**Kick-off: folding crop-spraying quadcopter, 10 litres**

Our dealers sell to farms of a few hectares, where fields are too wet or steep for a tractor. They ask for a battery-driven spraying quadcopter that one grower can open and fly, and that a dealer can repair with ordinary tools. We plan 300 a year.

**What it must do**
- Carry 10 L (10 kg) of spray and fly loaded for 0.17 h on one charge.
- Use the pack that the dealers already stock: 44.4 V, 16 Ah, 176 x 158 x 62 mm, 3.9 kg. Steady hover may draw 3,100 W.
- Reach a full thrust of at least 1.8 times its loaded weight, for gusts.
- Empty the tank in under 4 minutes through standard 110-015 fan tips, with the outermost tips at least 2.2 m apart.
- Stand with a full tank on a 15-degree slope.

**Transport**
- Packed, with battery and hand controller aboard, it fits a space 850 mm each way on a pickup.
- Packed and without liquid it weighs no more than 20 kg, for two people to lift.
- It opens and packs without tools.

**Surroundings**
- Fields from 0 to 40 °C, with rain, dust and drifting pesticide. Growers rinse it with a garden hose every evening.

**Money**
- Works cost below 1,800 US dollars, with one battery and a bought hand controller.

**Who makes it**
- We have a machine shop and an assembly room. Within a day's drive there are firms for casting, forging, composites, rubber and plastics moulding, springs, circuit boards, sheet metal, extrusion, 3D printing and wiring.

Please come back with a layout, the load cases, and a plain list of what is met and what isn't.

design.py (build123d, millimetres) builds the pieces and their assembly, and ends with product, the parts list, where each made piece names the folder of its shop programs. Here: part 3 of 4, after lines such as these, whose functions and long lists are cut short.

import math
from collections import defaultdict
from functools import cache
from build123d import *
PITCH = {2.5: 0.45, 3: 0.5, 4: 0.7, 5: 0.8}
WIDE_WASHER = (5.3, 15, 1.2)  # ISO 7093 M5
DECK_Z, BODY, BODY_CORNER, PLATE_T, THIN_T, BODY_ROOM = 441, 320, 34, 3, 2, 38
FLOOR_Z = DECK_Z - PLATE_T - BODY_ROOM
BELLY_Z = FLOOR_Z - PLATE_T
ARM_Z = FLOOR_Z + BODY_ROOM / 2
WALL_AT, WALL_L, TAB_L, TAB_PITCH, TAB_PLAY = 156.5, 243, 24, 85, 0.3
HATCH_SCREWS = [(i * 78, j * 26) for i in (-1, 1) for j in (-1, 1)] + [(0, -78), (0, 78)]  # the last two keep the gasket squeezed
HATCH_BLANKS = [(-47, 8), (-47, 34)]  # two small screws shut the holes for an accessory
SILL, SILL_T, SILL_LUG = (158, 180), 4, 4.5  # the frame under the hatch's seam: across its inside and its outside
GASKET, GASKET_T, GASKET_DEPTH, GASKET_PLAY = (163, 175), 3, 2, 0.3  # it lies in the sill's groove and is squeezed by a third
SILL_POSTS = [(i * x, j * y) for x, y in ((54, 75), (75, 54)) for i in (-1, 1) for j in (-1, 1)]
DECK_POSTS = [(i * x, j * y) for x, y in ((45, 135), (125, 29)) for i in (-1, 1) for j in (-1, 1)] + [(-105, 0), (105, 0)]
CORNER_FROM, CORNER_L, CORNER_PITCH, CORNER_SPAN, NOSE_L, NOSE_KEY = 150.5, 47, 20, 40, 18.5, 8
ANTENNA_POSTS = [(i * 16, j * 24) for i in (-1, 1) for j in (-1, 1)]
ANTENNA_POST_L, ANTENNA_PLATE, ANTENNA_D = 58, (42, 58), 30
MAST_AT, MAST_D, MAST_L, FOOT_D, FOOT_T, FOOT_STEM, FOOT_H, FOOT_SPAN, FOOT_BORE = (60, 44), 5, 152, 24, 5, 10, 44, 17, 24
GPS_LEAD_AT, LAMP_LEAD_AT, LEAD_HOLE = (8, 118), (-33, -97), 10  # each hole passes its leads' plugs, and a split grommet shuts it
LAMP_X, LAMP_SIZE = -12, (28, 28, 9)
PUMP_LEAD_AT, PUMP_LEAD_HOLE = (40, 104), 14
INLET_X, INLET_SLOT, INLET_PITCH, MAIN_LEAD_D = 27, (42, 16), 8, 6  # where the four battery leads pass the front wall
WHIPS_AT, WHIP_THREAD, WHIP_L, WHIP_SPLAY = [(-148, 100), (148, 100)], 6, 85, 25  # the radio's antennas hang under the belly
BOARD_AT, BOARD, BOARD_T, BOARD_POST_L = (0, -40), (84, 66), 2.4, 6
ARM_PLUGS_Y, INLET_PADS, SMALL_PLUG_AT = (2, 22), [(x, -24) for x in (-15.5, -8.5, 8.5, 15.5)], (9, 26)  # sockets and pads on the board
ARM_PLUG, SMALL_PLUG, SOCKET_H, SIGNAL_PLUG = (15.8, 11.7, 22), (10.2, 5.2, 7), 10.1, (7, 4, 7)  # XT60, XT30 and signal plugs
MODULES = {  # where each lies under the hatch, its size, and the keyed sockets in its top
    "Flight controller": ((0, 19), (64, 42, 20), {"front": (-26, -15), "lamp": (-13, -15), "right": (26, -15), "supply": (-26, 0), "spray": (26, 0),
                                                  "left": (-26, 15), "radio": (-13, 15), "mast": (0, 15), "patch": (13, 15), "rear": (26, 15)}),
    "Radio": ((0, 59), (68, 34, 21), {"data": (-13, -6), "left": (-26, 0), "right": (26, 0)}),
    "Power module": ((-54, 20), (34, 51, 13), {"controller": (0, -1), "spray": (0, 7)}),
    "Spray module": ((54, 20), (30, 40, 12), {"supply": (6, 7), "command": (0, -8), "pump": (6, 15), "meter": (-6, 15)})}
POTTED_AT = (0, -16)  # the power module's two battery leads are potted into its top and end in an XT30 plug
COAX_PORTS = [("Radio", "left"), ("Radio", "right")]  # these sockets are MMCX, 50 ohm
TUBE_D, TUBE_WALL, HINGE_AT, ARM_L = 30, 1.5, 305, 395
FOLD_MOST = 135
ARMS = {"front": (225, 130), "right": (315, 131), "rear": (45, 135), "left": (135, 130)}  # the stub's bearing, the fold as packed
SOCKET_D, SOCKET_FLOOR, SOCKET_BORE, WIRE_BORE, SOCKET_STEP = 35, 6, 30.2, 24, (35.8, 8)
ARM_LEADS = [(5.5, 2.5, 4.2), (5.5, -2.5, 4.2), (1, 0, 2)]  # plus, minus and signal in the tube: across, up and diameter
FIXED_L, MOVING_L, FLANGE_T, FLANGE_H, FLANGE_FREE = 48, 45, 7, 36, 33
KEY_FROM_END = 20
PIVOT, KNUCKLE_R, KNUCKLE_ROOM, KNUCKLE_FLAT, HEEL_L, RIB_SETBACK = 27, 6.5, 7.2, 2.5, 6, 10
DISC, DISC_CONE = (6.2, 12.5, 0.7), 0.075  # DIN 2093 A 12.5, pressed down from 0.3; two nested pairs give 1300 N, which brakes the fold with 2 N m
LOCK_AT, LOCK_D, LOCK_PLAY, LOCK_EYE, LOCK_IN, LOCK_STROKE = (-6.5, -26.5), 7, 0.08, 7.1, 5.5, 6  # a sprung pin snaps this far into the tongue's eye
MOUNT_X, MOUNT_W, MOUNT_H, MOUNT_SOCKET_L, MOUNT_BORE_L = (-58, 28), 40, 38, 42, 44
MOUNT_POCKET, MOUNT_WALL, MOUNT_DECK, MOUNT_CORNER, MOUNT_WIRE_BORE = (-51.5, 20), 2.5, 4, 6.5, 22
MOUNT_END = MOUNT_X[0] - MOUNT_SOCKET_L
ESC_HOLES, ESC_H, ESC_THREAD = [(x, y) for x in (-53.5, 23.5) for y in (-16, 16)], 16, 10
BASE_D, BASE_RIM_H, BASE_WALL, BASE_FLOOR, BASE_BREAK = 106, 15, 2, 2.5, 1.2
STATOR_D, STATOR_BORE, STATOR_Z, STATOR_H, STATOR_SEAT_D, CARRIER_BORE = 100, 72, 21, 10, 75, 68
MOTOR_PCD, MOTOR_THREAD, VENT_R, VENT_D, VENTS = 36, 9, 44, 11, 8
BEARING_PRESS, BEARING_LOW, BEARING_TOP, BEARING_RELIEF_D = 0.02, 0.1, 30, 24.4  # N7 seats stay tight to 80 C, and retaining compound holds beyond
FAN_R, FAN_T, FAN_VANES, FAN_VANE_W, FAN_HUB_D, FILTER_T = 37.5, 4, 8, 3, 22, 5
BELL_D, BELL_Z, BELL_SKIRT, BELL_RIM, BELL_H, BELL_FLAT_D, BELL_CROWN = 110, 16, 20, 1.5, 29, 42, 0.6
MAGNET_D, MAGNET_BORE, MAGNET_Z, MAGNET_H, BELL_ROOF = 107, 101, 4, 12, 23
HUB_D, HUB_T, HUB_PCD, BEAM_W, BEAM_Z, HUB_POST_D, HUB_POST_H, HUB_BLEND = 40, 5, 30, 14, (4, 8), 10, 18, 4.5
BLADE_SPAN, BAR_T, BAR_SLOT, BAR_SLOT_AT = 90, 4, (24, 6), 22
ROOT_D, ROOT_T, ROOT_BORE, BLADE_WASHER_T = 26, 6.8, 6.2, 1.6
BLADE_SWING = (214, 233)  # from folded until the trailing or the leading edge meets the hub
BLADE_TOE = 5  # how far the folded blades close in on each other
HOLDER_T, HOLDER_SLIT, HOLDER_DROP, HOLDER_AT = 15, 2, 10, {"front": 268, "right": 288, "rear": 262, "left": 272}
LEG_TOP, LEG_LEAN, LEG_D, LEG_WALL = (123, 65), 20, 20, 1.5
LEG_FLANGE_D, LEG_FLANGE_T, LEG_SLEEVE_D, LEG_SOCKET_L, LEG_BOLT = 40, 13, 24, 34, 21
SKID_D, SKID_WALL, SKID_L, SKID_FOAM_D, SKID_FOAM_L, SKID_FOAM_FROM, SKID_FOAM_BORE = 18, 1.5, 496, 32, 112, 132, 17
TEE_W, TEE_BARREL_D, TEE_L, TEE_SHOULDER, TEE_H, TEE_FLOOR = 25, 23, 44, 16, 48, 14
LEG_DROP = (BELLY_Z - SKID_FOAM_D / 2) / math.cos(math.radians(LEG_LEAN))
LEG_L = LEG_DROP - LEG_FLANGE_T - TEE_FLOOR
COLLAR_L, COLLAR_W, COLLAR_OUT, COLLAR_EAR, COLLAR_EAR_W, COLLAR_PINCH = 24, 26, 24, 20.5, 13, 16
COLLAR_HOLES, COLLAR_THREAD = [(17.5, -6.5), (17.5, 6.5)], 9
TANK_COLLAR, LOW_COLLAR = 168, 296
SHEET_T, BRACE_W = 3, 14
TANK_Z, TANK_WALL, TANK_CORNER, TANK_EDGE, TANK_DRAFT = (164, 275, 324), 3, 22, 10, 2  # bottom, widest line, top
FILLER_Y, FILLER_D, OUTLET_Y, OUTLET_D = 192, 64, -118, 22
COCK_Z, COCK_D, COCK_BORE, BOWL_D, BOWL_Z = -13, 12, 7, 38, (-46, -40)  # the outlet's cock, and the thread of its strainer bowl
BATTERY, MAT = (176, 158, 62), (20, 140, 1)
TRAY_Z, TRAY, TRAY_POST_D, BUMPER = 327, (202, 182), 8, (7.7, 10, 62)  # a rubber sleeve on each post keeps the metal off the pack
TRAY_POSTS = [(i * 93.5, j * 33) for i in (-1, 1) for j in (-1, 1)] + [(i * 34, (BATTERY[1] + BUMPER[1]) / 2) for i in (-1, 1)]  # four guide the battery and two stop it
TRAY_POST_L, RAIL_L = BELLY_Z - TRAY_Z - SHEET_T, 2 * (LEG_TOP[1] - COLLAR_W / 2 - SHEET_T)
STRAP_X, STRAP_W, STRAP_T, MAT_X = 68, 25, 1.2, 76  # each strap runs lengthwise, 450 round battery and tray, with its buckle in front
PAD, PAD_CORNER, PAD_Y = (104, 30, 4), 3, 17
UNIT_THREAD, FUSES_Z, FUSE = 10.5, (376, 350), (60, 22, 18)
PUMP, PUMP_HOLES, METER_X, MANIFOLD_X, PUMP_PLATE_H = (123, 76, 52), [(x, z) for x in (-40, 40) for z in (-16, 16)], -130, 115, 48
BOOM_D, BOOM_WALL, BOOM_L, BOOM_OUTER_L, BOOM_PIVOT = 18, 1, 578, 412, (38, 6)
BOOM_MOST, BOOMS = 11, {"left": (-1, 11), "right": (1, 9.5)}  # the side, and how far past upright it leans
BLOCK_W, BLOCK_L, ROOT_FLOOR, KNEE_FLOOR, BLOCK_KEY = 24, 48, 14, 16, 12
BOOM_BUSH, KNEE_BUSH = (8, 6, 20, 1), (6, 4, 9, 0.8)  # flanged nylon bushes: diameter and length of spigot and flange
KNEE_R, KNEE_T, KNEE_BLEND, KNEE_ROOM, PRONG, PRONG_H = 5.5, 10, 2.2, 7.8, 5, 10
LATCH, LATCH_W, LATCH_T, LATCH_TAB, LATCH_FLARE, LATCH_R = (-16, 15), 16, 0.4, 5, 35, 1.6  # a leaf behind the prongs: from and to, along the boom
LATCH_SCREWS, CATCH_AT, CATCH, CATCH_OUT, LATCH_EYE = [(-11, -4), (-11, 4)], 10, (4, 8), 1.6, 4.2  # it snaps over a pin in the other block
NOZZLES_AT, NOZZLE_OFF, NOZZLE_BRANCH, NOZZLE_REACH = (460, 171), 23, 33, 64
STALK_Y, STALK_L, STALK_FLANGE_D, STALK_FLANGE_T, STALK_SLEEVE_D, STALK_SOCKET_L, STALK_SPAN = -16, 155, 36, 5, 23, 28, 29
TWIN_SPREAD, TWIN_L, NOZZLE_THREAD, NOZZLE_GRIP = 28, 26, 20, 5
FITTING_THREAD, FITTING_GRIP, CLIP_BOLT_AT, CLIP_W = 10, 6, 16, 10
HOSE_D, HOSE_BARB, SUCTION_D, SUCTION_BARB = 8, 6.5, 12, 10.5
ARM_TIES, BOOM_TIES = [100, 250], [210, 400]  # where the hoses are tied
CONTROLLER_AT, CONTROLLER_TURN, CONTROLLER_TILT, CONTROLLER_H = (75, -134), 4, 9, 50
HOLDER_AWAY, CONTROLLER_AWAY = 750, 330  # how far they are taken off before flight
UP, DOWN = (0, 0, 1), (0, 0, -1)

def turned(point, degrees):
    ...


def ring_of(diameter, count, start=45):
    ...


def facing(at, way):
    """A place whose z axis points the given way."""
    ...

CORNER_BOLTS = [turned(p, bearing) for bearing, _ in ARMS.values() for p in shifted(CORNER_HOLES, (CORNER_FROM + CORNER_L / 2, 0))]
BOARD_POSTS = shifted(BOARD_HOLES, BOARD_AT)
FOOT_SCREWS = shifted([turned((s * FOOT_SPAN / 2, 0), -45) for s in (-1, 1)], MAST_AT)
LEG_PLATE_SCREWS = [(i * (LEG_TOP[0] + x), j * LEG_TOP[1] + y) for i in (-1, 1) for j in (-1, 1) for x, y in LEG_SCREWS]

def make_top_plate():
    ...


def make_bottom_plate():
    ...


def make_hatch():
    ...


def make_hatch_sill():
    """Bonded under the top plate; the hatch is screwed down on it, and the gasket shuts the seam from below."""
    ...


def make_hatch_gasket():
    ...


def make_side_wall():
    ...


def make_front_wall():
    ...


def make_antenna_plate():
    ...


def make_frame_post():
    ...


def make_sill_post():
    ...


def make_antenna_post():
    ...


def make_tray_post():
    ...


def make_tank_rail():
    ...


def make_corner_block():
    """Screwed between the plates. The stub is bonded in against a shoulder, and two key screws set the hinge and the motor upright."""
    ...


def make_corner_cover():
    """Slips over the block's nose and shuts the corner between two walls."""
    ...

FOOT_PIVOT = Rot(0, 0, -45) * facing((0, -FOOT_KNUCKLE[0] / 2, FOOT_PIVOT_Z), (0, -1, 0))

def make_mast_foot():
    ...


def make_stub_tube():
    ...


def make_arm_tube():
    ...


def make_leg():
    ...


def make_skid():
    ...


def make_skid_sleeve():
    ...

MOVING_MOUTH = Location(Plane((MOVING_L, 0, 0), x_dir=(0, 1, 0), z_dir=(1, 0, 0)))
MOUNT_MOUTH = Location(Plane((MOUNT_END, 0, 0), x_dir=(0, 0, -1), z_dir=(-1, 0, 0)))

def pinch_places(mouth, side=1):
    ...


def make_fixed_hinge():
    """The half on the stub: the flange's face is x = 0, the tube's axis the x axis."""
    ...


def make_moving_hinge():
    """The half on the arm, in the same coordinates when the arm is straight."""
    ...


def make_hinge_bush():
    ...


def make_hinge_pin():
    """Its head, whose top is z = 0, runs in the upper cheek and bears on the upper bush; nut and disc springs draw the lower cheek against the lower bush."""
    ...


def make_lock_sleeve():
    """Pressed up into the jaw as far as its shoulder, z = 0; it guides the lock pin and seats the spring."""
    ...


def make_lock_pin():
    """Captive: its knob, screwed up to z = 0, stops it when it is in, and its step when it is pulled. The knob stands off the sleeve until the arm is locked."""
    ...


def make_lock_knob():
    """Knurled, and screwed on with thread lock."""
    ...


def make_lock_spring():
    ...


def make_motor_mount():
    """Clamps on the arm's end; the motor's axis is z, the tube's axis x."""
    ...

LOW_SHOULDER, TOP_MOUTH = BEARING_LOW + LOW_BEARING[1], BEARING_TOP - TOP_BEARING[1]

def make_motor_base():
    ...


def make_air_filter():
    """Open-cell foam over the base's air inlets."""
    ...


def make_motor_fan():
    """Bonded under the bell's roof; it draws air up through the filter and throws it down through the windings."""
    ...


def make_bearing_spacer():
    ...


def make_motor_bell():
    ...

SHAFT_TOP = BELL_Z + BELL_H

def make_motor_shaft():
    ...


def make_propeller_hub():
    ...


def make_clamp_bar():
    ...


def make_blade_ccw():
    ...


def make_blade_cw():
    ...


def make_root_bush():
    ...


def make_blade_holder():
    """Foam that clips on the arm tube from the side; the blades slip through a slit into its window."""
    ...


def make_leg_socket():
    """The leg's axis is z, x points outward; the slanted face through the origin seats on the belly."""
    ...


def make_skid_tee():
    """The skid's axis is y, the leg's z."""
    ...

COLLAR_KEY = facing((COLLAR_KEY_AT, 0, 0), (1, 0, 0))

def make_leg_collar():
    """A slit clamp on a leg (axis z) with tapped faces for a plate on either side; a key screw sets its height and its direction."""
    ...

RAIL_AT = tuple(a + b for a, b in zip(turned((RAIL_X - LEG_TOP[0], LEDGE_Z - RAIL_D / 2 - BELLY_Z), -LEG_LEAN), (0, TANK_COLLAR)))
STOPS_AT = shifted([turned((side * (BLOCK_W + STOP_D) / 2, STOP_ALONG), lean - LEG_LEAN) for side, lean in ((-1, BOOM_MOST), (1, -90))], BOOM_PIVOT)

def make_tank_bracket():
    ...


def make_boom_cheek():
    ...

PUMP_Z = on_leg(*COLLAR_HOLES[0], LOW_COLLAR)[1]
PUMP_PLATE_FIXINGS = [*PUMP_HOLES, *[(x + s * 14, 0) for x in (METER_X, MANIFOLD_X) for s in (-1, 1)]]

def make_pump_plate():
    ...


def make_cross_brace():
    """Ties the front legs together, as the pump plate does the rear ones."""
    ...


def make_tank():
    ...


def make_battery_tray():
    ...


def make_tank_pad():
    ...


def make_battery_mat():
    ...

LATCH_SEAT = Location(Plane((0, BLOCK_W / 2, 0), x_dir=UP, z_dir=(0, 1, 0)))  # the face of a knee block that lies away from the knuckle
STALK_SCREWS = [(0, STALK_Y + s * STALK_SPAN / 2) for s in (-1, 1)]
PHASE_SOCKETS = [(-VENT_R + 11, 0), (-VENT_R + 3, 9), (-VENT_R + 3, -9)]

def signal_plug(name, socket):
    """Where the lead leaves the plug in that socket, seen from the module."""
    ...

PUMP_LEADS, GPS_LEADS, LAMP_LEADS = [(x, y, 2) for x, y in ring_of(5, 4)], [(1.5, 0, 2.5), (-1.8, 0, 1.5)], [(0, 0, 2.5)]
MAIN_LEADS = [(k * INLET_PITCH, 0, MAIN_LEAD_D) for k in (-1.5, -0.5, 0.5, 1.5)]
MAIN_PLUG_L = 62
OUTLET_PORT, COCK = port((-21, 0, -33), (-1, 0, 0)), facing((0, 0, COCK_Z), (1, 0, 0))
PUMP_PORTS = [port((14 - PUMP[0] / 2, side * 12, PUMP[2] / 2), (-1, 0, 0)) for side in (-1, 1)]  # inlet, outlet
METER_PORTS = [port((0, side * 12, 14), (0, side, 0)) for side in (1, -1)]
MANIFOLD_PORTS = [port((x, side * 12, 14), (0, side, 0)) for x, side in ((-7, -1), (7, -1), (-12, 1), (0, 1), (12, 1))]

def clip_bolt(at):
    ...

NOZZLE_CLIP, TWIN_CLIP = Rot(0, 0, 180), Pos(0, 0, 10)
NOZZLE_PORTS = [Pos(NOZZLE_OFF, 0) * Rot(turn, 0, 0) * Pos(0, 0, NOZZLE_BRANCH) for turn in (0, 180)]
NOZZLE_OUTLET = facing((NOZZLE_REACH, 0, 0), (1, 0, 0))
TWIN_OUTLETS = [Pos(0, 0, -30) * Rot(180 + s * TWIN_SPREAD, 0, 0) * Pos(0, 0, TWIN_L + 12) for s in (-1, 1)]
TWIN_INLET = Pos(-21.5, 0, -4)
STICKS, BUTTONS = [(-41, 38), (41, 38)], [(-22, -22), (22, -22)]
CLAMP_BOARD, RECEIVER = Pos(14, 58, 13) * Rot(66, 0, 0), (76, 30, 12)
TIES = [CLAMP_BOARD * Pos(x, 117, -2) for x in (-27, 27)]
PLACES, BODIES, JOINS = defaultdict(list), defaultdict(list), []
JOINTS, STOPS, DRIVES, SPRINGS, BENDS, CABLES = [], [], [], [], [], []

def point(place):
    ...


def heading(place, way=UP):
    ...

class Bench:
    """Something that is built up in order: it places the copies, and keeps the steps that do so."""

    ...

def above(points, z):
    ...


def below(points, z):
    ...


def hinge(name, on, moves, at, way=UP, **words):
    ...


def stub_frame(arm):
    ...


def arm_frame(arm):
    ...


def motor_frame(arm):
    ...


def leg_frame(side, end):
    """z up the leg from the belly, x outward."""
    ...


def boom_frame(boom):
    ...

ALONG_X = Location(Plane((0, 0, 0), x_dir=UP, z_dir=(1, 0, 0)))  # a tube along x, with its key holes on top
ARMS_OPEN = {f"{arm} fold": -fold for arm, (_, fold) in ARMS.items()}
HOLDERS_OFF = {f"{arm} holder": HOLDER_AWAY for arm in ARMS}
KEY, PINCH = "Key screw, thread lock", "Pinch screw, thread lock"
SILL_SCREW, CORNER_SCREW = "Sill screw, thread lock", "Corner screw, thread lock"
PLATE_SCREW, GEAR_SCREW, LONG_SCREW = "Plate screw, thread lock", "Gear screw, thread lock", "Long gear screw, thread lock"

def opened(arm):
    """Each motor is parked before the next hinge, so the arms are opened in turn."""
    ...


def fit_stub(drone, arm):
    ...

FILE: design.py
def build_motor(arm):
    frame, rotor_body = motor_frame(arm) * Pos(0, 0, MOUNT_H / 2), f"{arm} rotor"
    motor, rotor = Bench(f"{arm} motor", frame, f"{arm} arm"), Bench(f"{arm} bell", frame, rotor_body)
    bell = rotor.put("Motor bell", Pos(0, 0, BELL_Z))
    fan = rotor.put("Motor fan", Pos(0, 0, BELL_Z + BELL_ROOF - FAN_T), DOWN, 30)
    magnets = rotor.put("Magnet ring", Pos(0, 0, BELL_Z + MAGNET_Z), DOWN, 25)
    shaft = rotor.put("Motor shaft")
    base = motor.put("Motor base")

    def fit_bearing(which, z):
        outer, inner = motor.place(f"{which} bearing outer ring", Pos(0, 0, z)), motor.place(f"{which} bearing inner ring", Pos(0, 0, z), rotor_body)
        motor.step([outer, inner], DOWN, 40)
        JOINS.append([outer, base, "press"])

    fit_bearing("Top", TOP_MOUTH)
    foam = motor.put("Air filter", Pos(0, 0, BASE_FLOOR), UP, 40)
    stator = motor.put("Stator", Pos(0, 0, STATOR_Z), UP, 25)
    motor.fit(rotor)
    motor.put("Bearing spacer", Pos(0, 0, LOW_SHOULDER), DOWN, 30, rotor_body)
    fit_bearing("Thrust", BEARING_LOW)
    motor.put("Shaft washer", Pos(0, 0, BEARING_LOW - WIDE_WASHER[2]), DOWN, 10, rotor_body)
    motor.each("Shaft screw, thread lock", below([(0, 0)], BEARING_LOW - WIDE_WASHER[2]), 20, rotor_body)  # clamps both inner rings and their spacer
    JOINS.extend([[magnets, bell, "glue"], [fan, bell, "glue"], [foam, base, "glue"], [shaft, bell, "press"], [stator, base, "glue"]])
    hinge(rotor_body, f"{arm} arm", rotor_body, frame, after={**ARMS_OPEN, **HOLDERS_OFF})
    DRIVES.append({"joint": rotor_body, "by": [stator, magnets], "rated": 2.6, "peak": 5, "speed": 26400})
    return motor


def fit_fitting(bench, at):
    fitting, collar = bench.place("Push fitting", at), bench.place("Push fitting collar", at)
    bench.step([fitting, collar], heading(at), 15)


def build_stalk(arm):
    stalk = Bench(f"{arm} stalk", motor_frame(arm) * Pos(0, 0, -MOUNT_H / 2 - ESC_H - SHEET_T), f"{arm} arm")
    stalk.put("Stalk plate")
    socket = stalk.put("Stalk socket", Pos(0, STALK_Y), DOWN)
    stalk.each("Stalk screw, thread lock", above(STALK_SCREWS, SHEET_T), 15)
    end = Pos(0, STALK_Y, -STALK_FLANGE_T - STALK_L)
    pipe = stalk.put("Stalk tube", end, DOWN, 40)
    stalk.each(KEY, [facing((STALK_SLEEVE_D / 2, STALK_Y, BLOCK_KEY - STALK_SOCKET_L), (1, 0, 0))], 12)
    nozzle = stalk.put("Twin nozzle", end, DOWN, 30)
    stalk.each("Nozzle cap", [end * at for at in TWIN_OUTLETS], 10)
    stalk.bolt("Clip bolt", "Lock nut M3", [end * clip_bolt(TWIN_CLIP)], CLIP_W)
    fit_fitting(stalk, end * TWIN_INLET)
    JOINS.extend([[pipe, socket, "glue"], [nozzle, pipe, "clamp"]])
    return stalk


def fit_arm(drone, arm, fixed, bush):
    fold, body = ARMS[arm][1], f"{arm} arm"
    bench, at_motor = Bench(body, arm_frame(arm), body), Pos(ARM_L, 0)
    mount = bench.put("Motor mount", at_motor)
    bench.fit(build_motor(arm))
    bench.each("Motor screw, thread lock", [at_motor * at for at in below(ring_of(MOTOR_PCD, 4), MOUNT_H / 2 - MOUNT_DECK)], 50)
    bench.press("Phase grommet", [at_motor * at for at in below([(-VENT_R, 0)], MOUNT_H / 2 - MOUNT_DECK)], mount, 45)
    driver = Bench(f"{arm} speed controller", motor_frame(arm) * Pos(0, 0, -MOUNT_H / 2), body)
    driver.press("Phase plug", above(PHASE_SOCKETS, 0), driver.put("Speed controller"))
    bench.fit(driver, DOWN, 20)
    sprays = arm in ("rear", "left")
    if sprays:
        bench.fit(build_stalk(arm), DOWN, 20)
    bench.each("Controller screw, thread lock", [at_motor * at for at in below(ESC_HOLES, -MOUNT_H / 2 - ESC_H - SHEET_T * sprays)], 30)
    pipe = bench.put("Arm tube", Pos(SOCKET_FLOOR, 0) * ALONG_X, (-1, 0, 0))
    knuckle = Bench(f"{arm} knuckle", bench.frame, body)
    half = knuckle.put(fixed.split()[0] + " moving hinge")
    knuckle.press("Hinge grommet", [facing((SOCKET_FLOOR, 0, 0), (1, 0, 0))], half, 50)
    bench.fit(knuckle, (-1, 0, 0), 60)
    bench.each(KEY, above([(MOVING_L - KEY_FROM_END, 0), (ARM_L + MOUNT_END + KEY_FROM_END, 0)], SOCKET_D / 2), 12)
    bench.each(PINCH, [*pinch_places(MOVING_MOUTH), *[at_motor * at for at in pinch_places(MOUNT_MOUTH)]], 20)
    for x in ARM_TIES * sprays:
        bench.tie("Arm hose tie", Location(Plane((x, 0, 0), x_dir=(0, 1, 0), z_dir=(1, 0, 0))), pipe)
    pivot = bench.frame * Pos(0, PIVOT)
    drone.fit(bench, heading(bench.frame, (0, -1, 0)), 120)
    drone.put("Hinge pin", pivot * Pos(0, 0, FLANGE_H / 2), body=body)
    stack = -FLANGE_H / 2 - 4 * DISC[2] - 2 * DISC_CONE
    for at in [*(below([(0, 0)], -FLANGE_H / 2 - k * DISC[2])[0] for k in (0, 1)), *(Pos(0, 0, stack + k * DISC[2]) for k in (1, 0))]:
        drone.put("Disc spring", pivot * at, DOWN, 15, body)
    drone.put("Shaft washer", pivot * Pos(0, 0, stack - WIDE_WASHER[2]), DOWN, 15, body)
    drone.each("Lock nut M5", [pivot * at for at in below([(0, 0)], stack - WIDE_WASHER[2])], 15, body)  # sets the friction
    JOINS.extend([[half, pipe, "clamp"], [mount, pipe, "clamp"]])
    # While the front arm is open, the left one meets it a degree before its own stop
    hinge(f"{arm} fold", "frame", body, pivot, range=[-fold, FOLD_MOST - fold], after={**opened(arm), f"{arm} lock": LOCK_STROKE}, holds_by=[bush, half])
    STOPS.extend({"joint": f"{arm} fold", "at": at, "between": [half, fixed]} for at in JOINTS[-1]["range"])


def fit_propeller(drone, arm):
    rotor, hand = f"{arm} rotor", "CCW" if arm in ("front", "rear") else "CW"
    hub = Bench(f"{arm} propeller", motor_frame(arm) * Pos(0, 0, MOUNT_H / 2 + SHAFT_TOP) * Rot(0, 0, 90), rotor)
    hub.put("Propeller hub")
    for side, letter in ((1, "a"), (-1, "b")):
        at, name = Pos(side * BLADE_SPAN / 2, 0, BEAM_Z[1]), f"{arm} blade {letter}"
        hub.put("Blade washer", at, travel=15)
        bushed = Bench(name, hub.frame * at * Pos(0, 0, BLADE_WASHER_T), name)
        leaf = bushed.put(f"Blade {hand}", Pos(0, 0, ROOT_T / 2) * Rot(0, 0, 90 + side * BLADE_TOE))
        bushed.press("Root bush", [Location()], leaf)
        hub.fit(bushed, UP, 20)
        washer = hub.put("Blade washer", at * Pos(0, 0, BLADE_WASHER_T + ROOT_T), travel=15)
        hinge(name, rotor, name, hub.frame * at, (0, 0, -side), range=[0, BLADE_SWING[(side > 0) != (hand == "CCW")]], after=ARMS_OPEN, holds_by=[washer, leaf])
    hub.put("Clamp bar", Pos(0, 0, HUB_POST_H), travel=15)
    hub.each("Bar screw, thread lock", above([(0, 0)], HUB_POST_H + BAR_T), 15)
    hub.bolt("Blade bolt", "Lock nut M5", above([(s * BLADE_SPAN / 2, 0) for s in (-1, 1)], HUB_POST_H + BAR_T), HUB_POST_H + BAR_T - BEAM_Z[0])  # the nuts set the friction
    drone.fit(hub, UP, 10)
    drone.each("Hub screw, thread lock", [hub.frame * at for at in above(ring_of(HUB_PCD, 4), HUB_T)], 30, rotor)


def fit_holder(drone, arm):
    name, at = f"{arm} holder", motor_frame(arm) * Pos(-HOLDER_AT[arm], 0)
    way = heading(at, (0, -1, 0))
    drone.put("Blade holder", at * Location(Plane((HOLDER_T / 2, 0, 0), x_dir=(0, -1, 0), z_dir=(-1, 0, 0))), way, 120, name)
    JOINTS.append({"name": name, "type": "slide", "on": f"{arm} arm", "moves": name, "at": point(at), "axis": way, "range": [0, HOLDER_AWAY], "loose": True})


def fit_collar(bench, leg, pipe, down):
    at = leg * Pos(0, 0, -down)
    collar = bench.put("Leg collar", at, heading(leg, DOWN), LEG_DROP - down + 20)
    bench.each(KEY, [at * COLLAR_KEY], 20)
    bench.each(LONG_SCREW, [at * facing((-COLLAR_PINCH, COLLAR_EAR_W / 2, 0), (0, 1, 0))], 15)
    JOINS.append([collar, pipe, "clamp"])
    return at


def side_plate(collar, face):
    """The place of a plate on the collar's +y or -y face."""
    return collar * Pos(0, face * (COLLAR_W + SHEET_T) / 2, 0) * Rot(90, 0, 0) * Pos(0, 0, -SHEET_T / 2)


def plate_screws(collar, face, holes, plates=1):
    return [collar * facing((x, face * (COLLAR_W / 2 + plates * SHEET_T), z), (0, face, 0)) for x, z in holes]


def build_boom(boom):
    side = BOOMS[boom][0]
    inner = Bench(f"{boom} boom", boom_frame(boom), f"{boom} boom")
    knee = Pos(0, 0, BOOM_L)
    root = inner.put("Boom root")
    collars = inner.press("Boom bush", [facing((0, s * BLOCK_W / 2, 0), (0, s, 0)) for s in (-1, 1)], root)
    pipe = inner.put("Inner boom tube", Pos(0, 0, ROOT_FLOOR) * Rot(0, 0, 90))
    tongue = inner.put("Knee tongue", knee)
    inner.each(KEY, [facing((0, BLOCK_W / 2, z), (0, 1, 0)) for z in (BLOCK_L - BLOCK_KEY, BOOM_L - BLOCK_L + BLOCK_KEY)], 12)
    outer = Bench(f"{boom} boom tip", inner.frame * Pos(0, -BLOCK_W), f"{boom} boom tip")
    fork = outer.put("Knee fork", knee * Rot(0, 0, 180))
    catch, = outer.press("Catch pin", [knee * Rot(0, 0, 180) * LATCH_SEAT * Pos(-CATCH_AT, 0, CATCH_OUT - CATCH[1])], fork)
    tip = BOOM_L - KNEE_FLOOR - BOOM_OUTER_L
    tip_pipe = outer.put("Outer boom tube", Pos(0, 0, tip) * Rot(0, 0, -90), DOWN)
    outer.each(KEY, [facing((0, -BLOCK_W / 2, BOOM_L - BLOCK_L + BLOCK_KEY), (0, -1, 0))], 12)
    for z in NOZZLES_AT:
        at = Pos(0, 0, z) * Rot(0, 0, 90 - 90 * side)
        nozzle = outer.put("Nozzle body", at, DOWN, z - tip + 60)
        outer.each("Nozzle cap", [at * NOZZLE_OUTLET], 10)
        outer.bolt("Clip bolt", "Lock nut M3", [at * clip_bolt(NOZZLE_CLIP)], CLIP_W)
        top, bottom = (at * end for end in NOZZLE_PORTS)
        fit_fitting(outer, top)
        if z == NOZZLES_AT[0]:
            fit_fitting(outer, bottom)
        else:
            outer.each("Blind plug", [bottom], 10)
        JOINS.append([nozzle, tip_pipe, "clamp"])
    outer.tie("Boom hose tie", Pos(0, 0, sum(NOZZLES_AT) / 2) * Rot(0, 0, 90 - 90 * side), tip_pipe)
    for z in BOOM_TIES:
        inner.tie("Boom hose tie", Pos(0, 0, z) * Rot(0, 0, 90 - 90 * side), pipe)
    plug, = outer.each("Boom plug", below([(0, 0)], tip), 15)
    pivot = knee * Pos(0, -BLOCK_W / 2)
    bushes = inner.press("Knee bush", [pivot * facing((s * KNEE_T / 2, 0, 0), (s, 0, 0)) for s in (1, -1)], tongue)
    BENDS.append([inner.put("Knee latch", knee * LATCH_SEAT, (0, 1, 0), 15), catch])
    inner.each(PLATE_SCREW, [knee * LATCH_SEAT * at for at in above(LATCH_SCREWS, LATCH_T)], 15)
    head = KNEE_T / 2 + KNEE_BUSH[3]
    inner.fit(outer, (0, -1, 0), 40)
    inner.bolt("Knee bolt", "Lock nut M4", [pivot * facing((-head, 0, 0), (-1, 0, 0))], head + BLOCK_W / 2, outer.body)
    JOINS.extend([[pipe, root, "glue"], [pipe, tongue, "glue"], [tip_pipe, fork, "glue"], [plug, tip_pipe, "press"]])
    hinge(f"{boom} knee", inner.body, outer.body, inner.frame * pivot, (-1, 0, 0), range=[0, 180], holds_by=[bushes[0], fork], after={**ARMS_OPEN, f"{boom} boom": 90 + BOOMS[boom][1]})
    STOPS.extend({"joint": f"{boom} knee", "at": at, "between": [fork, tongue]} for at in (0, 180))
    return inner, root, collars[1]

def fit_boom(drone, boom, collar):
    """The boom goes on its bolt against the first cheek, and the second cheek follows."""
    side, lean = BOOMS[boom]
    bench, root, bush = build_boom(boom)
    drone.put("Boom cheek", side_plate(collar, -side), (0, -1, 0), 20)
    drone.each(GEAR_SCREW, plate_screws(collar, -side, COLLAR_HOLES), 20)
    stops = drone.each("Boom stop", [at * Pos(0, 0, -SHEET_T) * Rot(180, 0, 0) for at in plate_screws(collar, -side, STOPS_AT)], 20)
    drone.each(GEAR_SCREW, plate_screws(collar, -side, STOPS_AT), 15)
    drone.fit(bench, (side, 0, 0), 120)
    drone.each("Boom bolt", plate_screws(collar, -side, [BOOM_PIVOT]))
    cheek = drone.put("Boom cheek", side_plate(collar, side), (0, 1, 0), 20)
    drone.each(GEAR_SCREW, plate_screws(collar, side, STOPS_AT), 15)
    drone.each("Lock nut M5", plate_screws(collar, side, [BOOM_PIVOT]), 15)
    hinge(f"{boom} boom", "frame", bench.body, bench.frame, (0, side, 0), range=[lean - BOOM_MOST, 90 + lean], holds_by=[bush, cheek], after=ARMS_OPEN)
    STOPS.extend({"joint": f"{boom} boom", "at": at, "between": [root, stop]} for at, stop in zip(JOINTS[-1]["range"], stops))


OUTLET_FRAME = Pos(0, OUTLET_Y, TANK_Z[0])


def build_tank():
    bench = Bench("tank")
    tank = bench.put("Tank")
    neck = bench.put("Filler neck", Pos(0, FILLER_Y, TANK_Z[2]), travel=10)
    bench.put("Filler cap", Pos(0, FILLER_Y, TANK_Z[2]), travel=20)
    outlet, cock = bench.place("Tank outlet", OUTLET_FRAME), bench.place("Cock", OUTLET_FRAME * Pos(0, 0, COCK_Z), "cock")
    bench.step([outlet, cock], DOWN, 10)
    bench.put("Strainer bowl", OUTLET_FRAME, DOWN, 15)
    hinge("cock", "frame", "cock", OUTLET_FRAME * COCK, holds_by=[cock, outlet])
    bench.tie("Suction clip", OUTLET_FRAME * OUTLET_PORT * Pos(0, 0, 5), outlet, join="crimp")
    JOINS.extend([[neck, tank, "weld"], [outlet, tank, "weld"]])
    return bench


PUMP_FRAME = Location(Plane((0, LEG_TOP[1] + COLLAR_W / 2, PUMP_Z), x_dir=(1, 0, 0), z_dir=(0, -1, 0))) * Rot(0, 180, 0)
WET_UNITS = {"Pump": (0, PUMP_PORTS), "Flow meter": (METER_X, METER_PORTS), "Manifold": (MANIFOLD_X, MANIFOLD_PORTS)}


def build_pump():
    bench = Bench("pump", PUMP_FRAME)
    bench.put("Pump plate")
    for piece, (x, ports) in WET_UNITS.items():
        wet = bench.put(piece, Pos(x, 0, SHEET_T))
        for at in ports:
            bench.tie("Suction clip" if at is PUMP_PORTS[0] else "Hose clip", Pos(x, 0, SHEET_T) * at * Pos(0, 0, 3.2), wet, join="crimp")
    bench.each(LONG_SCREW, below(PUMP_PLATE_FIXINGS, 0), 15)
    return bench


def fit_gear(drone):
    legs = {(side, end): leg_frame(side, end) for side in (-1, 1) for end in (-1, 1)}
    pipes = {}
    for key, leg in legs.items():
        pipes[key] = drone.put("Leg", leg * Pos(0, 0, -LEG_FLANGE_T - LEG_L), heading(leg, DOWN), 50)
        drone.bolt("Leg bolt", "Lock nut M3", [leg * facing((0, key[0] * key[1] * LEG_SLEEVE_D / 2, -LEG_FLANGE_T - LEG_BOLT), (0, key[0] * key[1], 0))], LEG_SLEEVE_D)
    drone.fit(build_tank(), DOWN, 340)
    for side in (-1, 1):
        hanger, ends = Bench(f"tank hanger {side + 3 >> 1}"), []
        for end in (-1, 1):
            collar, face = legs[side, end] * Pos(0, 0, -TANK_COLLAR), -side * end
            if end < 0:
                hanger.put("Tank rail", collar * facing((RAIL_AT[0], face * (COLLAR_W / 2 + SHEET_T), RAIL_AT[1]), (0, face, 0)))
            hanger.put("Tank bracket", side_plate(collar, face), (0, end, 0), 20)
            hanger.each("Rail screw, thread lock", [collar * facing((RAIL_AT[0], face * COLLAR_W / 2, RAIL_AT[1]), (0, -face, 0))], 20)
            ring = collar * Rot(90 + 90 * face, 0, 0)  # its pinch screw faces away from the bracket
            JOINS.append([hanger.put("Leg collar", ring, (0, end, 0), 20), pipes[side, end], "clamp"])
            hanger.each(GEAR_SCREW, plate_screws(collar, face, COLLAR_HOLES), 20)
            ends.append(ring * facing((-COLLAR_PINCH, COLLAR_EAR_W / 2, 0), (0, 1, 0)))
        drone.fit(hanger, heading(legs[side, 1], DOWN), LEG_DROP - TANK_COLLAR + 20)
        drone.each(KEY, [legs[side, end] * Pos(0, 0, -TANK_COLLAR) * COLLAR_KEY for end in (-1, 1)], 20)
        drone.each(LONG_SCREW, ends, 14)
    collars = {key: fit_collar(drone, leg, pipes[key], LOW_COLLAR) for key, leg in legs.items()}
    drone.fit(build_pump(), (0, 1, 0), 40)
    for side in (-1, 1):
        drone.each(GEAR_SCREW, plate_screws(collars[side, 1], side, COLLAR_HOLES), 20)
        skid = Bench(f"skid {side + 3 >> 1}", leg_frame(side, 0) * Pos(0, 0, -LEG_DROP))
        along = Location(Plane((0, 0, 0), x_dir=UP, z_dir=(0, 1, 0)))
        pipe = skid.put("Skid", along * Pos(0, 0, -SKID_L / 2))
        for end in (-1, 1):
            skid.put("Skid tee", Pos(0, end * LEG_TOP[1]), (0, end, 0), SKID_L / 2)
            skid.bolt("Leg bolt", "Lock nut M3", [facing((TEE_W / 2, end * LEG_TOP[1], 0), (1, 0, 0))], TEE_W)
            sleeve, = skid.each("Skid sleeve", [facing((0, end * SKID_FOAM_FROM, 0), (0, end, 0))], SKID_FOAM_L + 20)
            plug, = skid.each("Skid plug", [facing((0, end * SKID_L / 2, 0), (0, end, 0))], 15)
            JOINS.extend([[sleeve, pipe, "press"], [plug, pipe, "press"]])
        drone.fit(skid, heading(skid.frame, DOWN), 50)
        drone.bolt("Leg bolt", "Lock nut M3", [skid.frame * facing((0, end * (LEG_TOP[1] + LEG_SLEEVE_D / 2), TEE_FLOOR + LEG_BOLT), (0, end, 0)) for end in (-1, 1)], LEG_SLEEVE_D)
    return collars


def build_hatch():
    bench = Bench("hatch", Pos(0, 0, DECK_Z))
    bench.put("Hatch", Pos(0, 0, -PLATE_T))
    bench.each("Antenna post", above(ANTENNA_POSTS, 0))
    foot = bench.put("Mast foot", Pos(*MAST_AT) * Rot(0, 0, -45))
    bench.each(PLATE_SCREW, below([*ANTENNA_POSTS, *FOOT_SCREWS], -PLATE_T), 15)
    bench.each(KEY, [*above(HATCH_BLANKS, 0), Pos(*MAST_AT) * Rot(0, 0, -45) * FOOT_PIVOT], 12)
    plate = bench.put("Antenna plate", Pos(0, 0, ANTENNA_POST_L))
    bench.each(PLATE_SCREW, above(ANTENNA_POSTS, ANTENNA_POST_L + THIN_T), 15)
    patch = bench.put("Patch antenna", Pos(0, 0, ANTENNA_POST_L + THIN_T))
    mast = bench.put("Mast", Pos(*MAST_AT, FOOT_H - FOOT_BORE))
    cup = bench.put("Mast cup", Pos(*MAST_AT, MAST_TOP))
    gps = bench.put("GPS antenna", Pos(*MAST_AT, MAST_TOP + 3))
    JOINS.extend([[patch, plate, "glue"], [mast, foot, "glue"], [cup, mast, "glue"], [gps, cup, "glue"]])  # the antennas sit on adhesive pads, which are left out
    return bench


MAST_TOP = FOOT_H - FOOT_BORE + MAST_L
CONTROLLER = Pos(*CONTROLLER_AT, DECK_Z + CONTROLLER_H) * Rot(0, 0, CONTROLLER_TURN) * Rot(CONTROLLER_TILT, 0, 0)
# Two connectors for each pole hang before the tank, where they are pulled to isolate the aircraft
MAIN_PLUGS = [(colour, Pos(x, -203, z) * Rot(0, -22, 0)) for colour, x, z in (("Black", -40, 335), ("Red", -23, 338), ("Red", 25, 340), ("Black", 44, 368))]
FUSES = [Pos(0, -BATTERY[1] / 2, z) * Rot(90, 0, 0) for z in FUSES_Z]
BOARD_TOP = Pos(*BOARD_AT, FLOOR_Z + BOARD_POST_L + BOARD_T)
SMALL_PLUGS = [BOARD_TOP * Pos(s * SMALL_PLUG_AT[0], SMALL_PLUG_AT[1], SOCKET_H) for s in (1, -1)]  # pump, power module
WHIPS = [Pos(x, y, BELLY_Z) * Rot(0, 0, 180 * (x < 0)) for x, y in WHIPS_AT]
WALLS = [Rot(0, 0, 90 * k) * Pos(0, THIN_T / 2 - WALL_AT, FLOOR_Z + (BODY_ROOM - TAB_PLAY) / 2) * Rot(90, 0, 0) for k in range(4)]
INLET = WALLS[0] * Pos(INLET_X, 0, THIN_T)


def quarter(arm):
    """The signs of x and y at that arm's corner."""
    return [round(math.copysign(1, v)) for v in turned((1, 0), ARMS[arm][0])]


def arm_plug(arm):
    sx, sy = quarter(arm)
    return BOARD_TOP * Location(Plane((sx * (BOARD[0] / 2 + 0.1), ARM_PLUGS_Y[sy > 0], SOCKET_H / 2 + 0.05), x_dir=(0, 1, 0), z_dir=(sx, 0, 0)))


def plugged(name, socket):
    return Pos(*MODULES[name][0], FLOOR_Z) * signal_plug(name, socket)


def fit_controller(drone):
    bench = Bench("controller", CONTROLLER, "hand controller")
    shell, pad = bench.place("Hand controller", Location()), bench.place("Tablet pad", CLAMP_BOARD * Pos(0, 57))
    gimbals, sticks, buttons = ([bench.place(piece, Pos(*at)) for at in spots] for piece, spots in (("Gimbal", STICKS), ("Stick", STICKS), ("Button", BUTTONS)))
    bench.step([shell, pad, *gimbals, *sticks, *buttons], UP, 60)
    receiver = bench.put("Video receiver", CLAMP_BOARD * Pos(0, 114, -2) * Rot(-90, 0, 0), heading(CLAMP_BOARD, (0, 1, 0)), 20)
    JOINS.extend([[pad, shell, "glue"], *[[part, shell, "press"] for part in gimbals + buttons], *[[*pair, "press"] for pair in zip(sticks, gimbals)]])
    for at in TIES:
        bench.tie("Cable tie", at, shell, receiver)
    way = [round(v, 4) for v in Vector(-0.45, 0.15, 1).normalized()]
    drone.fit(bench, way, CONTROLLER_AWAY)
    JOINTS.append({"name": "hand controller", "type": "slide", "on": "frame", "moves": bench.body, "at": point(CONTROLLER), "axis": way, "range": [0, CONTROLLER_AWAY], "loose": True})


def fit_avionics(drone, floor):
    """Everything is fitted and plugged up on the open bottom plate; it lies under the hatch, and comes out through it."""
    drone.each("Board spacer", above(BOARD_POSTS, FLOOR_Z), 50)
    drone.put("Distribution board", BOARD_TOP * Pos(0, 0, -BOARD_T))
    drone.bolt("Board screw", "Lock nut M3", below(BOARD_POSTS, BELLY_Z), PLATE_T + BOARD_POST_L + BOARD_T)
    drone.each("Arm plug", [arm_plug(arm) for arm in ARMS], 8)
    drone.each("Small plug", SMALL_PLUGS, 15)
    for name, (at, _, sockets) in MODULES.items():
        box = drone.put(name, Pos(*at, FLOOR_Z))
        JOINS.append([box, floor, "glue"])  # on foam tape, which is left out
        drone.press("Signal plug", [plugged(name, socket) for socket in sockets if (name, socket) not in COAX_PORTS], box)
        drone.press("Coax plug", [plugged(name, socket) for socket in sockets if (name, socket) in COAX_PORTS], box)
    drone.each("Whip antenna", WHIPS, 15, sense=-1)
    drone.each("Whip nut", above(WHIPS_AT, FLOOR_Z), 15)


def fit_deck(drone, floor):
    """The walls and the corner covers are set in sealant, which also fills the slots round the tabs."""
    walls = [drone.put("Side wall" if k else "Front wall", at) for k, at in enumerate(WALLS)]
    drone.press("Inlet grommet", [INLET], walls[0], 10, "snap")
    deck = Bench("deck", Pos(0, 0, DECK_Z - PLATE_T))
    sill = deck.put("Hatch sill", Pos(0, 0, -SILL_T))
    gasket = deck.put("Hatch gasket", Pos(0, 0, -GASKET_DEPTH))
    plate = deck.put("Top plate")
    drone.fit(deck)
    drone.each(PLATE_SCREW, above(DECK_POSTS, DECK_Z), 15)
    drone.each(SILL_SCREW, above(SILL_POSTS, DECK_Z), 15)
    drone.each(CORNER_SCREW, above(CORNER_BOLTS, DECK_Z), 15)
    for piece, at in (("Antenna grommet", GPS_LEAD_AT), ("Lamp grommet", LAMP_LEAD_AT)):
        drone.press(piece, above([at], DECK_Z), plate, 10, "snap")
    lamp = drone.put("Status lamp", Pos(LAMP_X, -WALL_AT - THIN_T / 2, ARM_Z) * Rot(90, 0, 0), (0, -1, 0), 15)  # on an adhesive pad
    JOINS.extend([[sill, plate, "glue"], [gasket, sill, "glue"], [lamp, walls[0], "glue"], *[[wall, floor, "glue"] for wall in walls]])


def fit_battery(drone, tray):
    """It slides in from the front, between four posts and up to two more."""
    pack = Bench("battery")
    battery = pack.put("Battery", Pos(0, 0, TRAY_Z + SHEET_T + MAT[2]))
    pack.press("Main fuse", FUSES, battery, 20, "glue")  # taped to the pack and changed with it
    drone.fit(pack, (0, -1, 0), 250)
    for s in (-1, 1):
        drone.tie("Battery strap", Pos(s * STRAP_X, 0, TRAY_Z), battery, tray)
    for colour, at in MAIN_PLUGS:
        drone.put(f"{colour} plug", at, (0, -1, 0), 20)
        drone.put(f"{colour} battery plug", at, heading(at, DOWN), 10)


def build_drone():
    drone = Bench("drone")
    floor = drone.put("Bottom plate", Pos(0, 0, BELLY_Z))
    drone.press("Pump grommet", above([PUMP_LEAD_AT], FLOOR_Z), floor, 10, "snap")
    drone.each("Frame post", above(DECK_POSTS, FLOOR_Z))
    drone.each("Sill post", above(SILL_POSTS, FLOOR_Z))
    drone.each(PLATE_SCREW, below([*DECK_POSTS, *SILL_POSTS], BELLY_Z), 15)
    stubs = {arm: fit_stub(drone, arm) for arm in ARMS}
    for side in (-1, 1):
        for end in (-1, 1):
            drone.put("Leg socket", leg_frame(side, end), DOWN, 20)
    for at in below(TRAY_POSTS, BELLY_Z):
        drone.press("Post sleeve", [at * Pos(0, 0, (TRAY_POST_L - BUMPER[2]) / 2)], drone.put("Tray post", at, DOWN, 20), 70)
    drone.each("Socket screw, thread lock", above([*LEG_PLATE_SCREWS, *TRAY_POSTS], FLOOR_Z), 50)
    fit_avionics(drone, floor)
    fit_deck(drone, floor)
    shelf = Bench("tray", Pos(0, 0, TRAY_Z))
    tray = shelf.put("Battery tray")
    shelf.press("Battery mat", above([(s * MAT_X, 0) for s in (-1, 1)], SHEET_T), tray, 10, "glue")
    JOINS.extend([shelf.put("Tank pad", Pos(0, s * PAD_Y, -PAD[2]), DOWN, 10), tray, "glue"] for s in (-1, 1))
    drone.fit(shelf, DOWN, 20)
    drone.each(GEAR_SCREW, below(TRAY_POSTS, TRAY_Z), 15)
    collars = fit_gear(drone)
    for boom, (side, _) in BOOMS.items():
        fit_boom(drone, boom, collars[side, -1])
    drone.put("Cross brace", Pos(0, COLLAR_W / 2 + 2 * SHEET_T - LEG_TOP[1], PUMP_Z) * Rot(90, 0, 0), (0, 1, 0), 20)
    drone.each("Brace screw, thread lock", [at for side in (-1, 1) for at in plate_screws(collars[side, -1], side, COLLAR_HOLES, 2)], 20)
    for arm in ARMS:
        fit_arm(drone, arm, *stubs[arm])
    drone.fit(build_hatch(), UP, 20)
    drone.each(PLATE_SCREW, above(HATCH_SCREWS, DECK_Z), 15)
    for arm in ARMS:
        fit_propeller(drone, arm)
    fit_battery(drone, tray)
    for arm in ARMS:
        fit_holder(drone, arm)
    fit_controller(drone)
    return drone


def copies(piece, shape):
    return [at * shape for at in PLACES[piece]]


def made(folder, material, finish, **words):
    return {"folder": folder, "material": material, "finish": finish, **words}


def unit(name, finish, grams, material="ABS", **words):
    return {"bought": name, "finish": finish, "material": material, "grams": grams, **words}


def fitting_thread(mouth, male=False):
    return {"male": male, "d": FITTING_THREAD, "pitch": 1, "from": point(mouth), "to": point(mouth * Pos(0, 0, 2 * male - FITTING_GRIP - 2))}


def cap_thread(outlet, male=True):
    return {"male": male, "d": NOZZLE_THREAD, "pitch": 1.5, "from": point(outlet), "to": point(outlet * Pos(0, 0, -NOZZLE_GRIP - 2 * male))}


def tapped(d, places):
    return [{"male": False, "d": d, "pitch": PITCH[d], "from": [x, y, 0], "to": [x, y, UNIT_THREAD]} for x, y in places]


# ---------------------------------------------------------------- cables and hoses

PLUS, MINUS, SIGNAL, HOSE, BLACK_HOSE = "#b3202a rubber", "black rubber", "#2a2a2a rubber", "clear", "black plastic"


def way(body, frame, *points):
    return [(body, (frame * Pos(*p)).position) for p in points]


def fixed(*points):
    return way("frame", Location(), *points)


def cable(d, finish, *runs):
    spots = [spot for run in runs for spot in run]
    through = []
    for k, (body, at) in enumerate(spots):
        near = [spots[j] for j in (k - 1, k + 1) if 0 <= j < len(spots)]
        near = [other for other in near if other[0] == body] or near
        along = sum(((p - at).normalized() * (1 if k + 1 < len(spots) and p is spots[k + 1][1] else -1) for _, p in near), Vector())
        through.append([body, [round(v, 1) for v in at], [round(v, 3) for v in along.normalized()]])
    CABLES.append({"d": d, "finish": finish, "through": through})


HIGH = FLOOR_Z + 30.5  # the signal cables run at this height, over the modules and under the sill


def from_plug(name, socket, toward, z=HIGH):
    """Up out of a signal plug, and over toward a point."""
    at = plugged(name, socket).position
    over = at + (Vector(*toward, at.Z) - at).normalized() * 8
    return fixed((at.X, at.Y, at.Z - 1), (at.X, at.Y, at.Z + 1), (over.X, over.Y, z))


def link(d, start, end, *between, z=HIGH):
    """A cable from one signal plug to another."""
    ends = [tuple(plugged(*socket).position)[:2] for socket in (start, end)]
    first, last = [*between, ends[1]][0], [ends[0], *between][-1]
    cable(d, SIGNAL, from_plug(*start, first, z), fixed(*[(x, y, z) for x, y in between]), from_plug(*end, last, z)[::-1])


def lay_arm_cables(arm):
    (sx, sy), body, inner = quarter(arm), f"{arm} arm", CORNER_FROM - HINGE_AT

    def down_the_arm(y, z, land):
        return (way("frame", stub_frame(arm), (inner - 10, y, z), (inner + 10, y, z), (-30, y, z), (-2, y, z)) + way(body, arm_frame(arm), (2, y, z), (30, y, z))
                + way(body, motor_frame(arm), (MOUNT_END, y, z), (MOUNT_POCKET[0], y, z), (land - 10, y, z - 2), (land, y, -MOUNT_H / 2)))

    for pole, (y, z, d) in zip((1, -1), ARM_LEADS):  # both in braided sleeving; the loop at the open hinge slides back into the tubes through the rubber grommets
        round_posts = [(sx * 86, -56, ARM_Z + z), (sx * 88, -76, ARM_Z + z)] if sy < 0 else [(sx * 86, 2, ARM_Z + z), (sx * 87, 70, ARM_Z + z)]
        cable(d, MINUS, way("frame", arm_plug(arm), (3.6 * pole, 0, ARM_PLUG[2] - 2), (3.6 * pole, 0, ARM_PLUG[2] + 2)), fixed(*round_posts), down_the_arm(y, z, -16 - 8 * pole))
    y, z, d = ARM_LEADS[2]
    cable(d, SIGNAL, from_plug("Flight controller", arm, (sx * 64, sy * 64)), fixed((sx * 64, sy * 64, HIGH - 2)), down_the_arm(y, z, 2))
    for (x, y), (px, py) in zip(ring_of(5, 3, 0), PHASE_SOCKETS):
        cable(4.2, MINUS, way(body, motor_frame(arm), (px, py, 5 - MOUNT_H / 2), (px, py, 8 - MOUNT_H / 2), *[(x - VENT_R, y, z) for z in (12, MOUNT_H / 2 + 4, MOUNT_H / 2 + STATOR_Z - 3)]))


def lay_supply():
    front, low = -BATTERY[1] / 2, TRAY_Z + 9
    holders = [[way("frame", at, *[(side * (FUSE[0] / 2 + out), 0, FUSE[2] / 2) for out in (-2, 4)]) for side in (-1, 1)] for at in FUSES]
    for k, side in ((0, 1), (1, -1)):
        cable(MAIN_LEAD_D, PLUS, holders[k][side > 0], fixed((side * 50, front, FUSES_Z[k])))
    from_pack = [fixed((-46, front, low), (-44, -125, low)), holders[0][0] + fixed((-50, -108, FUSES_Z[0] - 6), (-26, -140, low + 6)),
                 holders[1][1] + fixed((50, -108, FUSES_Z[1] - 2)), fixed((46, front, low), (60, -120, low))]
    for (colour, at), start, k in zip(MAIN_PLUGS, from_pack, (0, 2, 3, 1)):
        finish, (x, y), end = PLUS if colour == "Red" else MINUS, INLET_PADS[k], (at * Pos(0, 0, -MAIN_PLUG_L)).position
        wall, top = INLET * Pos(*MAIN_LEADS[k][:2]), at.position
        cable(MAIN_LEAD_D, finish, way("frame", BOARD_TOP, (x, y, 0), (x, y, 3), (x + 2, y - 20, 20.5)), way("frame", wall, (-3, 0, -24), (0, 0, -5), (0, 0, 4)),
              fixed(((wall.position.X + top.X) / 2, -194 - 2 * k, ARM_Z - 24 + k)), way("frame", at, (0, 0, 6), (0, 0, 0)))
        cable(MAIN_LEAD_D, finish, start, fixed((end.X + 4, -163, TANK_Z[2] + 3 + (end.Z > 300) * 8), (end.X + 10, -166, end.Z), (end.X + 8, -185, end.Z - 21)),
              way("frame", at, (0, 0, -MAIN_PLUG_L - 3), (0, 0, -MAIN_PLUG_L)))
    down = lambda dx, dy: fixed(*[(PUMP_LEAD_AT[0] + dx, PUMP_LEAD_AT[1] + dy, z) for z in (FLOOR_Z + 8, FLOOR_Z, BELLY_Z, BELLY_Z - 10)],
                                (95 + dx, 170 + dy, 345), (125 + dx, 195 + dy, 285), (95 + dx, 180 + dy, 190))
    motor_end = lambda y: way("frame", PUMP_FRAME, (0, y, 80), (PUMP[0] / 2 + 20, y, 50), (PUMP[0] / 2, y, 30))
    middle, size, _ = MODULES["Power module"]
    potted = Pos(*middle, FLOOR_Z) * Pos(*POTTED_AT, size[2])
    for finish, pole, (dx, dy, d) in zip((PLUS, MINUS), (1, -1), PUMP_LEADS[::-1]):
        pump, supply = (way("frame", at, (2.5 * pole, 0, SMALL_PLUG[2] - 2), (2.5 * pole, 0, SMALL_PLUG[2])) for at in SMALL_PLUGS)
        cable(d, finish, pump, fixed((18 + 2 * pole, -7, HIGH + 2), (36 + pole, 14, HIGH + 2), (38 + pole, 86, HIGH - 2)), down(dx, dy), motor_end(4 * pole))
        cable(d, finish, supply, fixed((-20 + 2 * pole, -12 + pole, HIGH + 2)), way("frame", potted, (9 + pole, -4 + pole, 14.5), (1.5 * pole, 0, 3.5), (1.5 * pole, 0, 0)))
    ends = {"pump": motor_end(12), "meter": way("frame", PUMP_FRAME, (METER_X, 0, 60), (METER_X, 0, SHEET_T + 24))}
    for (socket, end), (dx, dy, d) in zip(ends.items(), PUMP_LEADS):
        cable(d, SIGNAL, from_plug("Spray module", socket, (44, 70), HIGH - 6), fixed((44 + dx, 66, HIGH - 5), (42 + dx, 90, HIGH - 6)), down(dx, dy), end)


def lay_signals():
    brain = "Flight controller"
    link(2.5, ("Power module", "controller"), (brain, "supply"), z=HIGH - 1)
    link(2.5, ("Power module", "spray"), ("Spray module", "supply"), (0, 27), z=HIGH + 1.5)
    link(2.5, (brain, "spray"), ("Spray module", "command"), z=HIGH - 1)
    link(2.5, (brain, "radio"), ("Radio", "data"))
    for socket, at in zip(("left", "right"), WHIPS):
        side = 1 if socket == "right" else -1
        cable(1.5, SIGNAL, from_plug("Radio", socket, (side * 64, 65)), fixed((side * 64, 65, HIGH + 1), (side * 100, 72, HIGH), (side * 134, 90, HIGH - 6)), way("frame", at, (0, 0, 14), (0, 0, 7)))
    mast = fixed((MAST_AT[0] - 14, MAST_AT[1], DECK_Z + MAST_TOP + 3), (MAST_AT[0] - 20, MAST_AT[1] + 12, 565), (28, 88, 515))
    patch = fixed((0, ANTENNA_D / 2, DECK_Z + ANTENNA_POST_L + THIN_T + 2), (0, 34, DECK_Z + ANTENNA_POST_L), (0, 48, DECK_Z + 6), (GPS_LEAD_AT[0] - 2, GPS_LEAD_AT[1] - 10, DECK_Z + 10))
    lamp = fixed((LAMP_X - LAMP_SIZE[0] / 2, -BODY / 2 - 2, ARM_Z), (-40, -BODY / 2 - 5, DECK_Z - 4), (-38, -BODY / 2 + 6, DECK_Z + 6), (-36, LAMP_LEAD_AT[1] - 12, DECK_Z + 10))
    for start, (x, y), (dx, _, d), socket, over in ((mast, GPS_LEAD_AT, GPS_LEADS[0], "mast", 10), (patch, GPS_LEAD_AT, GPS_LEADS[1], "patch", 14), (lamp, LAMP_LEAD_AT, LAMP_LEADS[0], "lamp", -30)):
        inward = y - math.copysign(9, y)
        through = [(x + dx, y, z) for z in (DECK_Z + 3, DECK_Z - 4)]
        cable(d, SIGNAL, start, fixed(*through, (x + dx, inward, HIGH - 1), (over, inward * 0.6, HIGH)), from_plug(brain, socket, (over, inward * 0.6))[::-1])


def lay_hoses():
    behind = lambda x, y, z=SHEET_T + 14: way("frame", PUMP_FRAME, (x, y, z))
    on_barb = lambda at: way("frame", at, (0, 0, 0.5), (0, 0, 7), (0, 0, 16))
    (suck, press), (meter_in, meter_out), (feed, *outlets) = ([on_barb(PUMP_FRAME * Pos(x, 0, SHEET_T) * at) for at in ports] for x, ports in WET_UNITS.values())
    head, axis = -PUMP[0] / 2, SHEET_T + PUMP[2] / 2
    cable(SUCTION_D, HOSE, on_barb(OUTLET_FRAME * OUTLET_PORT), fixed((-80, -128, 92), (-122, -112, 100), (-110, -20, 100), (20, 60, 72), (92, 120, 88)), behind(head - 34, -16, axis + 4), suck[::-1])
    cable(HOSE_D, HOSE, press, behind(head - 26, 32, axis), behind(METER_X + 20, 58), meter_in[::-1])
    cable(HOSE_D, HOSE, meter_out, behind(METER_X + 28, -74), behind(MANIFOLD_X - 38, -66), feed[::-1])
    starts = {"left": outlets[0] + behind(MANIFOLD_X + 30, -56) + fixed((-190, 30, 95)),
              "right": outlets[1] + behind(MANIFOLD_X - 30, 54, 40) + behind(0, 20, 80) + behind(-165, -50, 50) + fixed((190, 30, 95))}
    for boom, (side, _) in BOOMS.items():
        frame, x, snug, tip = boom_frame(boom), side * NOZZLE_OFF, side * (BOOM_D + HOSE_D) / 2, f"{boom} boom tip"
        (upper, lower), mouth, middle = NOZZLES_AT, NOZZLE_BRANCH + 6, sum(NOZZLES_AT) / 2
        tied = [(snug, 0, z + dz) for z in BOOM_TIES for dz in (-15, 15)]
        loop = way(f"{boom} boom", frame, (side * 8, 26, 70), *tied, (x, 13, BOOM_L - 34), (x, -BLOCK_W / 2, BOOM_L - 9))  # long enough for the straight knee
        cable(HOSE_D, HOSE, starts[boom], fixed((side * 232, -22, 125)), loop, way(tip, frame, (x, -BLOCK_W - 10, BOOM_L - 34), (x, -BLOCK_W, upper + mouth + 10), (x, -BLOCK_W, upper + mouth)))
        run = [(x, upper - mouth), (x, upper - mouth - 10), (snug, middle + 50), (snug, middle + 10), (snug, middle - 10), (snug, middle - 50), (x, lower + mouth + 10), (x, lower + mouth)]
        cable(HOSE_D, HOSE, way(tip, frame, *[(out, -BLOCK_W, z) for out, z in run]))
    rises = {"left": outlets[3] + behind(MANIFOLD_X + 14, 70, 30) + fixed((-160, 150, 300)),
             "rear": outlets[2] + behind(MANIFOLD_X, 62, 45) + fixed((-70, 235, 215), (70, 240, 225), (150, 170, 310))}
    x, inlet = TWIN_INLET.position.X, -MOUNT_H / 2 - ESC_H - SHEET_T - STALK_FLANGE_T - STALK_L + TWIN_INLET.position.Z
    tied = [(at + dx, (TUBE_D + HOSE_D) / 2, 0) for at in ARM_TIES for dx in (-8, 8)]
    for arm, rise in rises.items():  # each swings wide under its hinge, for the open arm
        cable(HOSE_D, BLACK_HOSE, rise, way("frame", stub_frame(arm), (-45, 8, -50), (-5, 10, -44)), way(f"{arm} arm", arm_frame(arm), (15, 10, -42), (55, 16, -28), *tied),
              way(f"{arm} arm", motor_frame(arm), (-105, 24, -14), (-72, 16, -46), (x, STALK_Y, -110), (x, STALK_Y, inlet + 40), (x, STALK_Y, inlet + 6)))


def lay_cables():
    for arm in ARMS:
        lay_arm_cables(arm)
    lay_supply()
    lay_signals()
    lay_hoses()


if __name__ == "__main__":
    drone = build_drone()
    lay_cables()
    assembly = Compound(children=[
        *copies("Top plate", make_top_plate()),  # Top plate
        *copies("Bottom plate", make_bottom_plate()),  # Bottom plate
        *copies("Hatch", make_hatch()),  # Hatch
        *copies("Hatch sill", make_hatch_sill()),  # Hatch sill
        *copies("Hatch gasket", make_hatch_gasket()),  # Hatch gasket
        *copies("Side wall", make_side_wall()),  # Side wall
        *copies("Front wall", make_front_wall()),  # Front wall
        *copies("Antenna plate", make_antenna_plate()),  # Antenna plate
        *copies("Battery tray", make_battery_tray()),  # Battery tray
        *copies("Battery mat", make_battery_mat()),  # Battery mat
        *copies("Pump plate", make_pump_plate()),  # Pump plate
        *copies("Frame post", make_frame_post()),  # Frame post
        *copies("Sill post", make_sill_post()),  # Sill post
        *copies("Antenna post", make_antenna_post()),  # Antenna post
        *copies("Tray post", make_tray_post()),  # Tray post
        *copies("Corner block", make_corner_block()),  # Corner block
        *copies("Corner cover", make_corner_cover()),  # Corner cover
        *copies("Mast foot", make_mast_foot()),  # Mast foot
        *copies("Stub tube", make_stub_tube()),  # Stub tube
        *copies("Arm tube", make_arm_tube()),  # Arm tube
        *copies("Red fixed hinge", make_fixed_hinge()),  # Red fixed hinge
        *copies("Black fixed hinge", make_fixed_hinge()),  # Black fixed hinge
        *copies("Red moving hinge", make_moving_hinge()),  # Red moving hinge
        *copies("Black moving hinge", make_moving_hinge()),  # Black moving hinge
        *copies("Hinge bush", make_hinge_bush()),  # Hinge bush
        *copies("Lock sleeve", make_lock_sleeve()),  # Lock sleeve
        *copies("Lock pin", make_lock_pin()),  # Lock pin
        *copies("Lock knob", make_lock_knob()),  # Lock knob
        *copies("Hinge pin", make_hinge_pin()),  # Hinge pin
        *copies("Lock spring", make_lock_spring()),  # Lock spring
        *copies("Motor mount", make_motor_mount()),  # Motor mount
        *copies("Motor base", make_motor_base()),  # Motor base
        *copies("Motor bell", make_motor_bell()),  # Motor bell
        *copies("Motor fan", make_motor_fan()),  # Motor fan
        *copies("Air filter", make_air_filter()),  # Air filter
        *copies("Motor shaft", make_motor_shaft()),  # Motor shaft
        *copies("Bearing spacer", make_bearing_spacer()),  # Bearing spacer
        *copies("Propeller hub", make_propeller_hub()),  # Propeller hub
        *copies("Clamp bar", make_clamp_bar()),  # Clamp bar
        *copies("Blade CCW", make_blade_ccw()),  # Blade CCW
        *copies("Blade CW", make_blade_cw()),  # Blade CW
        *copies("Root bush", make_root_bush()),  # Root bush
        *copies("Blade holder", make_blade_holder()),  # Blade holder
        *copies("Leg socket", make_leg_socket()),  # Leg socket
        *copies("Leg", make_leg()),  # Leg
        *copies("Leg collar", make_leg_collar()),  # Leg collar
        *copies("Skid tee", make_skid_tee()),  # Skid tee
        *copies("Skid", make_skid()),  # Skid

        *copies("Skid sleeve", make_skid_sleeve()),  # Skid sleeve
        *copies("Tank", make_tank()),  # Tank
        *copies("Tank bracket", make_tank_bracket()),  # Tank bracket
        *copies("Tank rail", make_tank_rail()),  # Tank rail
        *copies("Tank pad", make_tank_pad()),  # Tank pad
        *copies("Cross brace", make_cross_brace()),  # Cross brace
        *copies("Boom cheek", make_boom_cheek()),  # Boom cheek
